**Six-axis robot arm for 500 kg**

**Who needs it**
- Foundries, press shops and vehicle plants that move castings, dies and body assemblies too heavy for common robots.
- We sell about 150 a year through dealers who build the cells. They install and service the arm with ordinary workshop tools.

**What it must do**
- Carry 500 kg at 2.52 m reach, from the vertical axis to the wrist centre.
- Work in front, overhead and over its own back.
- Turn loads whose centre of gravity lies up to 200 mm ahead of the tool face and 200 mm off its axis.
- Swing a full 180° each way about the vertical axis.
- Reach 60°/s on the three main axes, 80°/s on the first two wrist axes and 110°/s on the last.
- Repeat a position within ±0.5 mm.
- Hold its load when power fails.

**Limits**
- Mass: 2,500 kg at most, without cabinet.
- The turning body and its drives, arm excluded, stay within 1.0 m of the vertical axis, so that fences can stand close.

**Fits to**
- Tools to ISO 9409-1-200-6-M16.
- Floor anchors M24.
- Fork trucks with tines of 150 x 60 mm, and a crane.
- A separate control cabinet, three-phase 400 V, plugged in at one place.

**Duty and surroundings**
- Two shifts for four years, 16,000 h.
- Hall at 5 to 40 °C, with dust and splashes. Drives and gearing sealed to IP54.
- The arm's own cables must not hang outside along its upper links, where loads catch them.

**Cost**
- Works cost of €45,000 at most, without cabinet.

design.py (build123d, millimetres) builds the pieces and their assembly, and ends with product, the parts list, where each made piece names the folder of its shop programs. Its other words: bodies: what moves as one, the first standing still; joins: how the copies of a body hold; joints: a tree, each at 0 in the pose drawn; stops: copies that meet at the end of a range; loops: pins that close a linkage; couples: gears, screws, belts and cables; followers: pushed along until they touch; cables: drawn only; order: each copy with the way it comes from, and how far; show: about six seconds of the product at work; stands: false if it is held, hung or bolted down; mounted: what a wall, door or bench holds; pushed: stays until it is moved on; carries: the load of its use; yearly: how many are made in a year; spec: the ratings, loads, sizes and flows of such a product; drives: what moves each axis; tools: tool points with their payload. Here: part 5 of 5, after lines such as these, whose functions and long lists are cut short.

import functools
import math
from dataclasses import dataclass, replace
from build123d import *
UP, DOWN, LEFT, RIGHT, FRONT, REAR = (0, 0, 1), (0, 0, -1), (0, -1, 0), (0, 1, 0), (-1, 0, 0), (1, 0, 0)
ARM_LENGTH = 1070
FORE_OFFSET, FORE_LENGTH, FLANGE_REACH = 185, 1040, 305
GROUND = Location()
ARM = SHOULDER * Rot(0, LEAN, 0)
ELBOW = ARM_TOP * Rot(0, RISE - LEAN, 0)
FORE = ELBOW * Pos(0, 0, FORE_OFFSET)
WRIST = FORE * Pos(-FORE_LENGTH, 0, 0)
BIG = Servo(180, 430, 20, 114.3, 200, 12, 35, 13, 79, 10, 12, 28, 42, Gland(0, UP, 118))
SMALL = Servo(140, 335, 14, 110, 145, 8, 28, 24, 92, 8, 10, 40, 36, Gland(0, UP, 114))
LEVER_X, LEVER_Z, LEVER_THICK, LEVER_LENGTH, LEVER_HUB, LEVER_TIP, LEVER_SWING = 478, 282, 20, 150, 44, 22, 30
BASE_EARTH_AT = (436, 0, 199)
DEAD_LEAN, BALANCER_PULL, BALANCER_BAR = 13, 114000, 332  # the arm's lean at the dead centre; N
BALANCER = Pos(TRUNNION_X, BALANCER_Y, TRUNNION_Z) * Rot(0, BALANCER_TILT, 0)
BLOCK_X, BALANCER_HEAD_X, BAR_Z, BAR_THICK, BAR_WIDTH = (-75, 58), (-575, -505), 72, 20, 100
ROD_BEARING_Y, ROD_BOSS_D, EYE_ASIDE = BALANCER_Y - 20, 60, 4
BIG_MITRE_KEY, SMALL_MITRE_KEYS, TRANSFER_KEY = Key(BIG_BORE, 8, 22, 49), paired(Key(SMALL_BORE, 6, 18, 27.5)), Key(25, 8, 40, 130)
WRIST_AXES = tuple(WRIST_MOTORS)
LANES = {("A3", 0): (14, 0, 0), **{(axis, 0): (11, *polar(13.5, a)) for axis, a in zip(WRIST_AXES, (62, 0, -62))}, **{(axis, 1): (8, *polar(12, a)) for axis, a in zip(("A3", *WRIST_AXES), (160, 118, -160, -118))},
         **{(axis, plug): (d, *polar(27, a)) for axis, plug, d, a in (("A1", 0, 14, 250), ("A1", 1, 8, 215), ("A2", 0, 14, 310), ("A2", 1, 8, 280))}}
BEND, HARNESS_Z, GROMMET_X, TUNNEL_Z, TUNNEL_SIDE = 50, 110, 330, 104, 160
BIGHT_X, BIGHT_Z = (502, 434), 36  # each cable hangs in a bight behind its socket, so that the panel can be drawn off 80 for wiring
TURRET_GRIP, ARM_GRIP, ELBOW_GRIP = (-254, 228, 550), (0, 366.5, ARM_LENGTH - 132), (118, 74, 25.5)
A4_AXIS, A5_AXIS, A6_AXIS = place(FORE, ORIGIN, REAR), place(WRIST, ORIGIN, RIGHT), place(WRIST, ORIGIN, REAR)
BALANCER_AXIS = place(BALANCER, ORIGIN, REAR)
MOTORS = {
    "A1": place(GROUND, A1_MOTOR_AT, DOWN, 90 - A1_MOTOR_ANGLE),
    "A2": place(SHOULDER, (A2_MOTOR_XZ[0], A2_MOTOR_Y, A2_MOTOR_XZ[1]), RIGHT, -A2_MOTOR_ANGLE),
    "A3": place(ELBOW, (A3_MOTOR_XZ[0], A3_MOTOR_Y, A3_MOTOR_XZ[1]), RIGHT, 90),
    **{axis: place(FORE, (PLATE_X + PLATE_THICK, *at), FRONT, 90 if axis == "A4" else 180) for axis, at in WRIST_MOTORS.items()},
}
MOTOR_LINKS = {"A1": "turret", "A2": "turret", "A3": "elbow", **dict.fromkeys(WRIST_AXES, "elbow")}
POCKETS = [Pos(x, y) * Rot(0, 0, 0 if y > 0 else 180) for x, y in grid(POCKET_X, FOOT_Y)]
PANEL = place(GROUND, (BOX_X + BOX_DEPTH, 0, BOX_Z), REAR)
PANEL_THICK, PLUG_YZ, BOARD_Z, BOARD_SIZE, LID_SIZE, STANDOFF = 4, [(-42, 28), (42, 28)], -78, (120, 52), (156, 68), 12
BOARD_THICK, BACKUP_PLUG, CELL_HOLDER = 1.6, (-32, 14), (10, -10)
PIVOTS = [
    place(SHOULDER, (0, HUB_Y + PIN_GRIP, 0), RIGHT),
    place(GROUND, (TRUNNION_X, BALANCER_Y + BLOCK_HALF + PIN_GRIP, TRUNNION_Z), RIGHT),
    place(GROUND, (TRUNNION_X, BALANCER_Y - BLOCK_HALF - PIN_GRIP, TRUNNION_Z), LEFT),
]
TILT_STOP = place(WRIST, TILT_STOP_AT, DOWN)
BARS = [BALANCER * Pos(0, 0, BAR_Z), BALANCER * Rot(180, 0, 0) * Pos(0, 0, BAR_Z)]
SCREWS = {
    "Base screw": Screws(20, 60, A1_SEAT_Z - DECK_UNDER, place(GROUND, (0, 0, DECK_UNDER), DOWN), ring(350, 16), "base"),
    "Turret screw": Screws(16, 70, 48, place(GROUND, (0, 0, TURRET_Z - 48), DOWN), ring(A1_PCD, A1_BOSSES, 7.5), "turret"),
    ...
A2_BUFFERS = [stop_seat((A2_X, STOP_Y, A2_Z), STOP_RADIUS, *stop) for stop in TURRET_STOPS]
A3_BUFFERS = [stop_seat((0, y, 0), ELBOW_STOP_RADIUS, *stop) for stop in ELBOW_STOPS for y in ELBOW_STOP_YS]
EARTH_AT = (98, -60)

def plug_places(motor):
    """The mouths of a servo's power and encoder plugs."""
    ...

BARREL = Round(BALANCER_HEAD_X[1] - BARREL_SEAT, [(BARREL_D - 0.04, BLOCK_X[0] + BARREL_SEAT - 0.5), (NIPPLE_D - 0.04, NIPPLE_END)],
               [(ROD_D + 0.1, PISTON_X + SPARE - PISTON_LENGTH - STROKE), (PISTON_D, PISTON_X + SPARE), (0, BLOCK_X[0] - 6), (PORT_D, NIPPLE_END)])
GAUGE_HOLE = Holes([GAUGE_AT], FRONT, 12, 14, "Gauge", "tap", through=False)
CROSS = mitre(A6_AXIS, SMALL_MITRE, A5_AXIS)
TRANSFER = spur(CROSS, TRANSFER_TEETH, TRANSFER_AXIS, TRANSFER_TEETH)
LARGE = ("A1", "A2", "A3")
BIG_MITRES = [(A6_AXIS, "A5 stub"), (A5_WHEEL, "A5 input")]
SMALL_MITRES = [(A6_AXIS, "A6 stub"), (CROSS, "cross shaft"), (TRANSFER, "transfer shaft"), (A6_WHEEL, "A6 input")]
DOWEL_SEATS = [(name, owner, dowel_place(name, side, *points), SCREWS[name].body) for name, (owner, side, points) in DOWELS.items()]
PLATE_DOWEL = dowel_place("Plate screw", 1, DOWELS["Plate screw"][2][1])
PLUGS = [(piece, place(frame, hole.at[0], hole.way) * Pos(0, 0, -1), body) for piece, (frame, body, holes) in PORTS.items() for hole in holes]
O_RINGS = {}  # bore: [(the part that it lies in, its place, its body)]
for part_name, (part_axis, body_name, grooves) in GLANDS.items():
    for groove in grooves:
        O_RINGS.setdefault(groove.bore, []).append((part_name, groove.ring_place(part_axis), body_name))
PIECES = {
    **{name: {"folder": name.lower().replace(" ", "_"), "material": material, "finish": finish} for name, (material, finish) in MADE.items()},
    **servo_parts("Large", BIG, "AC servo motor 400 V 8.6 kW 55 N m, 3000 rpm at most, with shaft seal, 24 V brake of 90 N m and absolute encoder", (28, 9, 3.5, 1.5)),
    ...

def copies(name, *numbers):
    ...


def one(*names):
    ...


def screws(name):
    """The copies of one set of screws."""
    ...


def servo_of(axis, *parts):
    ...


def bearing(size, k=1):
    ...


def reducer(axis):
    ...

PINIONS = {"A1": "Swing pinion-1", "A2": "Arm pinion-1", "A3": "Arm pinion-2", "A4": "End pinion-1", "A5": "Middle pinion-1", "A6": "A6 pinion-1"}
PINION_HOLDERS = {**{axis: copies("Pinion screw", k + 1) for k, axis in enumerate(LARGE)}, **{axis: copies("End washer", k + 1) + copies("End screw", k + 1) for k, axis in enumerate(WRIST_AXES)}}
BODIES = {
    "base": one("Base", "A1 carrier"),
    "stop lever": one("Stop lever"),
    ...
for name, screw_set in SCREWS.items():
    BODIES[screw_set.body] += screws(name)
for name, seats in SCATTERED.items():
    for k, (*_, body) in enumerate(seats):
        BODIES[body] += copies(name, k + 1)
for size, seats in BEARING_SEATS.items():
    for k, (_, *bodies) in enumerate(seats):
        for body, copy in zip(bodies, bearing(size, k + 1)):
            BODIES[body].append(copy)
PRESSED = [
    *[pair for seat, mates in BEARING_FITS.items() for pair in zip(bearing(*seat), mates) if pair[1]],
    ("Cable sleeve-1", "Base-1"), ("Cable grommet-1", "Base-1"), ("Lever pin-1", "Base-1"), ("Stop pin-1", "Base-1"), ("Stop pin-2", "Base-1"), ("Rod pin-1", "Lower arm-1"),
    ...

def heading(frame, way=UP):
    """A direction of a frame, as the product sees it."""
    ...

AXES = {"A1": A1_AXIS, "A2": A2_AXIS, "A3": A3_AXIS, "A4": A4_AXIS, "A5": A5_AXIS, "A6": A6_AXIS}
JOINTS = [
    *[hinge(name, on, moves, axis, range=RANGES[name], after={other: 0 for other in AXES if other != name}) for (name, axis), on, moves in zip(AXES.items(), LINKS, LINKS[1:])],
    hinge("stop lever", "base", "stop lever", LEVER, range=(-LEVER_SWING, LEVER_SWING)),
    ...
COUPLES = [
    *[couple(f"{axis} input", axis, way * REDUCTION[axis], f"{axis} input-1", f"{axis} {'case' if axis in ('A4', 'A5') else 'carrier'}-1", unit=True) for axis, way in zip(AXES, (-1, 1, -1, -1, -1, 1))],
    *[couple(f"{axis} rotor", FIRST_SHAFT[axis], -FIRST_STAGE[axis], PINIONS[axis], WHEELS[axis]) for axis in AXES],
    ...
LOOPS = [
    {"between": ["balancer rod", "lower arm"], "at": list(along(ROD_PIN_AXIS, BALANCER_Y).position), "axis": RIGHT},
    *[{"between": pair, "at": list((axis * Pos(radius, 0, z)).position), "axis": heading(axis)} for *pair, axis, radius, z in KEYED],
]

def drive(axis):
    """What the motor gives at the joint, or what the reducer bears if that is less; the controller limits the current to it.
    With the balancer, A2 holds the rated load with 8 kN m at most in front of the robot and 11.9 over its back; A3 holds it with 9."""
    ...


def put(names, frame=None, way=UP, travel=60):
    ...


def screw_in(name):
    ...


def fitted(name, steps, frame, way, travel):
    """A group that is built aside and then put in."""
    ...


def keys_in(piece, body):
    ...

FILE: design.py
def dowels_in(piece):
    return [put(copies("Dowel", k + 1), at, UP, 20) for k, (_, owner, at, _) in enumerate(DOWEL_SEATS) if owner == piece]


def moved(names, frame, *moves):
    """Copies that leave their place by several straight moves, given in a frame."""
    return {"put": names, "path": [heading(frame, move) for move in moves]}


def ringed(*parts):
    """Lays the O-rings into these parts."""
    return [put(copies(f"O-ring {bore}", k + 1), at, UP, 130) for bore, seats in O_RINGS.items() for k, (part, at, _) in enumerate(seats) if part in parts]


def plugged(piece):
    return [put(copies("Grease plug", k + 1), at, UP, 20) for k, (owner, at, _) in enumerate(PLUGS) if owner == piece]


def sealed_reducer(axis):
    return [put(reducer(axis)), *ringed(f"{axis} case", f"{axis} carrier"), *plugged(f"{axis} case"), *dowels_in(f"{axis} case"), *dowels_in(f"{axis} carrier")]


def mitre_in(size, k, keys=None):
    """Its shim, its keys, the warmed gear and its circlip."""
    at, body = (BIG_MITRES if size == "Large" else SMALL_MITRES)[k - 1]
    return [put(copies(f"{size} shim", k), at, DOWN, 40), *(keys or keys_in(f"{size} key", body)), *[put(copies(f"{size} mitre {part}", k), at, DOWN, 40) for part in ("gear", "circlip")]]


def motor_steps(axis):
    steps = [put(servo_of(axis)), *ringed(f"{axis} motor"), *[put([copy], MOTORS[axis], UP, 130) for copy in (PINIONS[axis], *PINION_HOLDERS[axis])]]
    return [*fitted(f"{axis} motor", steps, MOTORS[axis], DOWN, 160), screw_in(f"{axis} motor screw")]


def geared_reducer(axis, k):
    return [*sealed_reducer(axis), put(copies("Input gear", k), AXES[axis], DOWN), put(copies("Input circlip", k), AXES[axis], DOWN, 20)]


def cross_steps(k, axis, name, body, *outside):
    """A bearing sleeve with what is pressed on its outside, its shaft and mitre gear, then its screws and transfer gear."""
    cartridge = [put(copies("Bearing sleeve", k)), *outside, put(bearing("6005", 2 * k - 1), axis, DOWN, 30), put(bearing("6005", 2 * k), axis, UP, 30), put(copies("Cross shaft", k), axis, DOWN, 120), *mitre_in("Small", k + 1)]
    return [*fitted(f"cross cartridge {k}", cartridge, axis, UP, 160), screw_in(name), *keys_in("Transfer key", body), put(copies("Transfer gear", k), axis), put(copies("Transfer circlip", k), axis)]


TURRET_STEPS = [
    put(one("Turret")), put(one("Sleeve seal"), GROUND, DOWN), *plugged("Turret"), put(copies("Bundle grip", 1), GROUND, FRONT, 40),
    *fitted("A1 reducer", [*sealed_reducer("A1"), put(one("Centre gear"), GROUND), screw_in("Centre gear screw")], GROUND, DOWN, 120),
    screw_in("Turret screw"), *fitted("dog", [put(one("Stop dog")), put(copies("Shear bush", 1, 2, 3), GROUND, UP, 30)], GROUND, DOWN, 120), screw_in("Dog screw"),
    *[put(copies("Shoulder buffer", k + 1), seat.location, UP, 40) for k, seat in enumerate(A2_BUFFERS)],
]
BALANCER_STEPS = [
    put(one("Trunnion block")), put(bearing("22210", 2), GROUND, RIGHT), put(bearing("22210", 3), GROUND, LEFT),
    *fitted("cylinder", [put(one("Balancer barrel", "Balancer rod")), *ringed("Balancer barrel")], BALANCER, FRONT, 60), put(one("Balancer head"), BALANCER, FRONT, 200),
    put(one("Rod eye"), BALANCER, FRONT), put(bearing("NNF5010"), GROUND, RIGHT),
    *[step for k, at in enumerate(BARS) for step in (put(copies("Tie bar", k + 1), at), put(copies("Bar dowel", 2 * k + 1, 2 * k + 2), at), screw_in(f"Bar {k + 1} screw"))],
    *fitted("accumulator", [put(one("Accumulator")), *ringed("Accumulator")], BALANCER, REAR, 60), put(one("Gauge"), BALANCER_AXIS, GAUGE_HOLE.way),
]
ARM_STEPS = [
    put(one("Lower arm")), put(bearing("22210"), GROUND, RIGHT), moved(copies("Bundle grip", 2), ARM, (0, 0, 80), (0, 130, 0)),
    {"group": "balancer", "steps": BALANCER_STEPS}, moved(["@balancer"], BALANCER, (0, EYE_ASIDE, 0), (150, 0, 0)), put(one("Rod pin"), GROUND, RIGHT, 180), moved(one("Rod circlip"), ARM, (0, -15, 0), (120, 0, 0)),
]
A4_TUBE_STEPS = [put(one("A4 tube")), *ringed("A4 tube"), put(one("Tube seal"), A4_AXIS, UP, 80), put(one("A4 circlip"), A4_AXIS), put(bearing("6014"), A4_AXIS), *keys_in("Large key", "A4 input")]
A4_GEAR_STEPS = [put(copies("Retainer washer", 1, 2, 3), A4_AXIS, UP, 100), put(screws("Retainer screw"), A4_AXIS, UP, 100), put(one("A4 gear"), A4_AXIS, UP, 100), put(copies("A4 circlip", 2), A4_AXIS, UP, 100)]

# The A4 gear goes on while the bell is open, so that an anvil reaches the tube's front end.
ELBOW_STEPS = [
    put(one("Elbow housing")), put(one("Elbow tube"), GROUND, RIGHT, 100), *fitted("A3 reducer", geared_reducer("A3", 2), GROUND, RIGHT, 200), screw_in("A3 case screw"), put(one("Elbow seal"), GROUND, RIGHT),
    *[put(copies("Elbow buffer", k + 1), ELBOW * seat.location, UP, 30) for k, seat in enumerate(A3_BUFFERS)],
    put(copies("Tool socket", 1, 2, 3), ELBOW, FRONT), *plugged("Elbow housing"), moved(copies("Bundle grip", 3), ELBOW, (34, 0, 0), (30, 0, -12), (90, 0, 0)),
    *dowels_in("Elbow housing"), put(one("Plate dowel"), PLATE_DOWEL, UP, 20), put(one("Forearm"), FORE, FRONT),
    *[moved([copy for copy, (y, _) in zip(names, SCREWS["Forearm screw"].points) if y * side > 0], FORE, (-75, 0, 0), (0, 200 * side, 0))
      for names in (copies("Forearm washer", *range(1, 13)), screws("Forearm screw")) for side in (1, -1)],
    *fitted("A4 tube", A4_TUBE_STEPS, A4_AXIS, UP, 920), *A4_GEAR_STEPS,
    *fitted("A4 reducer", [*sealed_reducer("A4"), put(one("A4 input seal"), A4_AXIS), put(bearing("61810"), A4_AXIS, DOWN)], FORE, FRONT, 100), screw_in("A4 carrier screw"),
]
A6_SHAFT_STEPS = [put(one("A6 shaft")), put(bearing("6804"), A4_AXIS), *keys_in("Small key", "A6 shaft"), put(one("A6 gear"), A4_AXIS), put(bearing("6203"), A4_AXIS), put(one("A6 circlip"), A4_AXIS)]
A5_TUBE_STEPS = [
    put(one("A5 tube")), put(bearing("6805", 2), A4_AXIS, DOWN, 90), put(bearing("61809"), A4_AXIS), *keys_in("Large key", "A5 tube"), put(one("A5 gear"), A4_AXIS), put(one("A5 circlip"), A4_AXIS),
    *fitted("A6 shaft", A6_SHAFT_STEPS, A4_AXIS, UP, 980),
]
STUB_STEPS = [
    put(one("Pinion sleeve")), *fitted("A5 stub", [put(one("A5 stub")), put(bearing("61913"), A6_AXIS, DOWN, 240)], A6_AXIS, UP, 280),
    put(bearing("6011"), A6_AXIS, DOWN), *mitre_in("Large", 1),
    *fitted("A6 stub", [put(one("A6 stub")), put(bearing("6805"), A6_AXIS, DOWN, 240)], A6_AXIS, UP, 300),
    put(bearing("NKIA5904"), A6_AXIS, DOWN), *mitre_in("Small", 1, [moved(copies("Small key", k + 1), A6_AXIS, (4 * key.side, 0, 0), (0, 0, -30)) for k, key in enumerate(SMALL_MITRE_KEYS)]),
]
LID_STEPS = [put(one("Battery lid")), put(copies("Standoff", 1, 2, 3, 4), PANEL), put(one("Backup board"), PANEL, DOWN), screw_in("Board screw")]
PANEL_STEPS = [put(one("Connector panel")), put(copies("Base socket", 1, 2), PANEL), screw_in("Socket screw"), put(one("Earth stud"), PANEL)]
# The bearings on the far sides of A2 and A5 go in before the reducers' screws are tightened, so that the links settle in line with them.
ORDER = [
    put(one("Base")), put(one("Cable sleeve"), GROUND), put(copies("Stop pin", 1, 2), GROUND), put(copies("Stop sleeve", 1, 2), GROUND), put(one("Stop lever"), GROUND), put(one("Lever pin"), GROUND),
    *fitted("turret", TURRET_STEPS, GROUND, UP, 320), screw_in("Base screw"), *motor_steps("A1"),
    *fitted("lower arm", ARM_STEPS, GROUND, UP, 500),
    *fitted("A2 reducer", geared_reducer("A2", 1), GROUND, LEFT, 220),
    *[step for k, at in enumerate(PIVOTS) for step in (put(copies("Pivot pin", k + 1), at, UP, 90), screw_in(f"Pivot {k + 1} screw"))], screw_in("A2 case screw"), screw_in("A2 carrier screw"),
    put(one("Shoulder cover"), GROUND, LEFT), screw_in("A2 cover screw"), *plugged("Shoulder cover"), *motor_steps("A2"),
    *fitted("elbow", ELBOW_STEPS, GROUND, LEFT, 180), screw_in("A3 carrier screw"), put(one("Dish cover"), GROUND, RIGHT), screw_in("Dish screw"), *motor_steps("A3"),
    *fitted("A5 tube", A5_TUBE_STEPS, A4_AXIS, UP, 1050),
    put(one("Motor plate"), FORE, REAR), screw_in("Plate screw"), *[step for axis in WRIST_AXES for step in motor_steps(axis)],
    *fitted("wrist", [put(one("Wrist body")), *plugged("Wrist body"), *fitted("stub cartridge", STUB_STEPS, A6_AXIS, UP, 300), screw_in("Sleeve screw")], FORE, FRONT, 100), screw_in("Wrist screw"),
    put(one("Tilt stop"), TILT_STOP), screw_in("Tilt stop screw"),
    *fitted("yoke", [put(one("Wrist yoke")), *plugged("Wrist yoke"), put(one("Ear seal"), A5_AXIS, UP, 100)], WRIST, FRONT, 260),
    *fitted("A5 reducer", [*sealed_reducer("A5"), *mitre_in("Large", 2)], A5_AXIS, DOWN, 180),
    *cross_steps(1, CROSS, "Trunnion screw", "cross shaft", put(bearing("61919"), A5_AXIS, DOWN, 80)), screw_in("A5 case screw"), screw_in("A5 carrier screw"),
    put(one("Tilt cover"), A5_AXIS, DOWN), screw_in("Tilt cover screw"), *plugged("Tilt cover"),
    *cross_steps(2, TRANSFER, "Transfer sleeve screw", "transfer shaft"), put(one("Gear cover"), A5_AXIS), screw_in("Gear cover screw"),
    *fitted("A6 reducer", [*sealed_reducer("A6"), *mitre_in("Small", 4)], WRIST, FRONT, 120), screw_in("A6 case screw"),
    put(one("Tool flange"), WRIST, FRONT), screw_in("Flange screw"),
    put(copies("Earth stud", 2), PANEL, UP, 130), put(one("Cable grommet"), PANEL, UP, 240), put(one("Connector box"), PANEL), screw_in("Box screw"),
    *fitted("panel", PANEL_STEPS, PANEL, UP, 60), screw_in("Panel screw"), *fitted("lid", LID_STEPS, PANEL, UP, 60), screw_in("Lid screw"),
    *[step for k, at in enumerate(POCKETS) for step in (put(copies("Fork pocket", k + 1), at, RIGHT), screw_in(f"Pocket {k + 1} screw"))],
    put(copies("Eye bolt", 1, 2, 3, 4), GROUND),
]

# ---------------------------------------------------------------- way of the harness
TRUNK = [
    ("base", GROUND, (GROMMET_X + 60, 0, HARNESS_Z)), ("base", GROUND, (0, 0, HARNESS_Z)), ("turret", GROUND, (0, 0, 580)), *[("turret", GROUND, (x, *TURRET_GRIP[1:])) for x in (-170, -358)],
    *[("lower arm", ARM, at) for at in ((-50, 228, 200), (-100, 300, 440), (-95, 345, 640), (*ARM_GRIP[:2], 820), (*ARM_GRIP[:2], ARM_LENGTH))],
    *[("elbow", ELBOW, at) for at in ((0, 70, 0), (82, *ELBOW_GRIP[1:]), (142, *ELBOW_GRIP[1:]), (190, 72, 12))],
]


def point(frame, at):
    return (frame * Pos(at)).position


def lane(across, up):
    """The trunk's corners for one cable, which keeps its place in the bundle round every bend."""
    points = [point(frame, at) for _, frame, at in TRUNK]
    runs = [(b - a).normalized() for a, b in zip(points, points[1:])]
    offset, corners = Vector(0, up, across), []
    for (body, _, _), at, before, after in zip(TRUNK, points, runs[:1] + runs, runs + runs[-1:]):
        mitre_plane = (before + after).normalized()
        corners.append((body, at + offset - before * (offset.dot(mitre_plane) / before.dot(mitre_plane)), BEND))
        offset -= mitre_plane * (2 * offset.dot(mitre_plane))
    return corners


def laid(corners):
    """The points and directions of a cable whose corners are rounded."""
    runs = [(b[1] - a[1]).normalized() for a, b in zip(corners, corners[1:])]
    through = [(*corners[0][:2], runs[0])]
    for (body, at, radius), before, after in zip(corners[1:], runs, runs[1:]):
        back = radius * math.tan(math.radians(before.get_angle(after)) / 2)
        through += [(body, at - before * back, before), (body, at + after * back, after)] if back > 8 else [(body, at, (before + after).normalized())]
    return [[body, list(at), list(way)] for body, at, way in (*through, (*corners[-1][:2], runs[-1]))]


def cable(d, corners):
    return {"d": d, "finish": "black rubber", "through": laid(corners)}


def at_panel(x, y, behind, radius=0):
    return "base", point(PANEL, (x, y, PANEL_THICK - behind)), radius


def motor_cable(axis, plug):
    """From a base socket to a motor's power plug (0) or encoder plug (1)."""
    d, *offset = LANES[axis, plug]
    k, radius, trunk = list(AXES).index(axis), 3.4 * d, lane(*offset)
    pin = (PLUG_YZ[plug][0], PLUG_YZ[plug][1] + 42 - 16 * k)
    bight = [("base", Vector(x, math.copysign(8 + 12.5 * k, pin[0]), BIGHT_Z), radius) for x in BIGHT_X]
    mouth = Vector(plug_places(BIG if axis in LARGE else SMALL)[plug])
    ahead = lambda length: point(MOTORS[axis], mouth + Vector(0, 0, length))
    if axis in ("A1", "A2"):
        trunk, tail = trunk[:3], [Vector(-62 - 14 * plug, -95, 625), ahead(150)] if axis == "A1" else [Vector(-75 - 14 * plug, -170, 590 + 20 * plug), ahead(150)]
    elif axis == "A3":
        trunk, tail = trunk[:-1], [point(ELBOW, at) for at in ((230 - 20 * plug, 72, 10), (200 - 20 * plug, -10, -150))] + [ahead(130)]
    elif axis == "A4":
        tail = [ahead(110)]
    else:
        x, level = 250 + 13 * (2 * (k - 4) + plug), Plane(ELBOW).to_local_coords(ahead(0)).Z
        trunk, tail = trunk[:-1], [point(ELBOW, at) for at in ((x, 66, 6), (x, -156, 6), (x, -156, level))] + [ahead(50)]
    return cable(d, [at_panel(*pin, 16), at_panel(*pin, 55, radius), *bight, *trunk, *[(MOTOR_LINKS[axis], at, radius) for at in (*tail, ahead(0))]])


# Rails, all from the cabinet through the two base sockets:
# - six drive outputs, 3 x 400 V: A1 to A3 26 A (65 A peak) on 4 x 4 mm2, A4 to A6 11 A (25 A peak) on 4 x 1.5 mm2, each by its 14 or 11 mm power cable;
# - six brake outputs, 24 V, 1.5 A each, on two more cores of the same cable. The cabinet's two-channel stop circuit cuts the drives and these outputs;
# - six encoder ports, 5 V, 0.15 A each, by the 8 mm cables, which also carry each motor's thermistor and the backup line;
# - backup, 3.6 V, under 1 mA, from the cell behind the battery lid by its 5 mm lead to the signal socket; a supercapacitor bridges a change of cell;
# - protective earth, from the power socket to a stud on the panel and one on the base, and in every power cable to its motor and link.
# The cables end at the mouths of the motors' plugs, and their cores aren't drawn
BACKUP_LOOP = [(-BACKUP_PLUG[0], -18), (-16, -34), (-16, -72), (-BACKUP_PLUG[0], BOARD_Z + BACKUP_PLUG[1])]  # it lets the battery lid come out with its board
CABLES = [
    *[motor_cable(*key) for key in LANES],
    cable(5, [at_panel(-BACKUP_PLUG[0], -18, 16), *[at_panel(*at, 46, 16) for at in BACKUP_LOOP], at_panel(*BACKUP_LOOP[-1], STANDOFF + BOARD_THICK - PANEL_THICK)]),
    cable(5, [at_panel(PLUG_YZ[0][0] + 12, -20, 16), at_panel(PLUG_YZ[0][0] + 12, -20, 34, 16), at_panel(*EARTH_AT, 34, 16), at_panel(*EARTH_AT, 12)]),
    cable(5, [at_panel(PLUG_YZ[0][0] + 12, 79, 16), at_panel(PLUG_YZ[0][0] + 12, 79, 36, 16), at_panel(62, 84, 76, 16), *[("base", Vector(BASE_EARTH_AT) + (x, 0, 0), 16) for x in (50, 20)]]),
]

product = {
    "name": "Six-axis heavy-payload robot arm, 500 kg at 2.52 m",
    "yearly": 150,
    "pieces": PIECES,
    "bodies": BODIES,
    "joins": [[*pair, "press"] for pair in PRESSED],
    "joints": JOINTS,
    "stops": [{"joint": "stop lever", "at": at, "between": ["Stop lever-1", sleeve]} for at, sleeve in ((-LEVER_SWING, "Stop sleeve-1"), (LEVER_SWING, "Stop sleeve-2"))],
    "followers": [{"joint": "stop lever", "between": ["Stop lever-1", "Stop dog-1"], "pushed": True}],
    "loops": LOOPS,
    "couples": COUPLES,
    "drives": [drive(axis) for axis in AXES],
    "tools": [{"on": "Tool flange-1", "at": list((WRIST * Pos(-FLANGE_REACH, 0, 0)).position), "payload_kg": 500}],
    "carries": [{"on": ["Tool flange-1"], "newtons": 4900}],
    "cables": CABLES,
    "order": ORDER,
    "show": [
        {"move": dict(zip(AXES, pose)), "seconds": seconds}
        for *pose, seconds in ((40, -66, 10, 0, -53, 0, 1.6), (20, -25, 0, 0, -84, 90, 1), (-50, -45, 30, 90, -35, 180, 1.4), (-50, -30, 20, -30, 55, 40, 1.4), (0, 0, 0, 0, 0, 0, 1))
    ],
    "stands": False,
    "mounted": ["Base-1"],
    "spec": {
        "grams": 2250000,
        "volts": 400,
        "mates": [["Tool flange-1", "PCD 200"]],
        "flows": [{"of": "oil", "bar": BALANCER_BAR, "in": list(point(BALANCER, (BLOCK_X[1] + 20, 0, 0))), "out": list(point(BALANCER, (BARREL.end - 8, 0, 0))), "bore": 12}],
        # The balancer's greatest pull on its pin and on both trunnions, and what a front eye carries when the robot is lifted
        "loads": [{"on": "Rod pin-1", "newtons": BALANCER_PULL, "way": heading(BALANCER, REAR)},
                  *[{"on": pin, "newtons": BALANCER_PULL / 2, "way": (-0.93, 0, 0.37)} for pin in copies("Pivot pin", 2, 3)], {"on": "Eye bolt-2", "newtons": 10000, "way": UP}],
    },
}
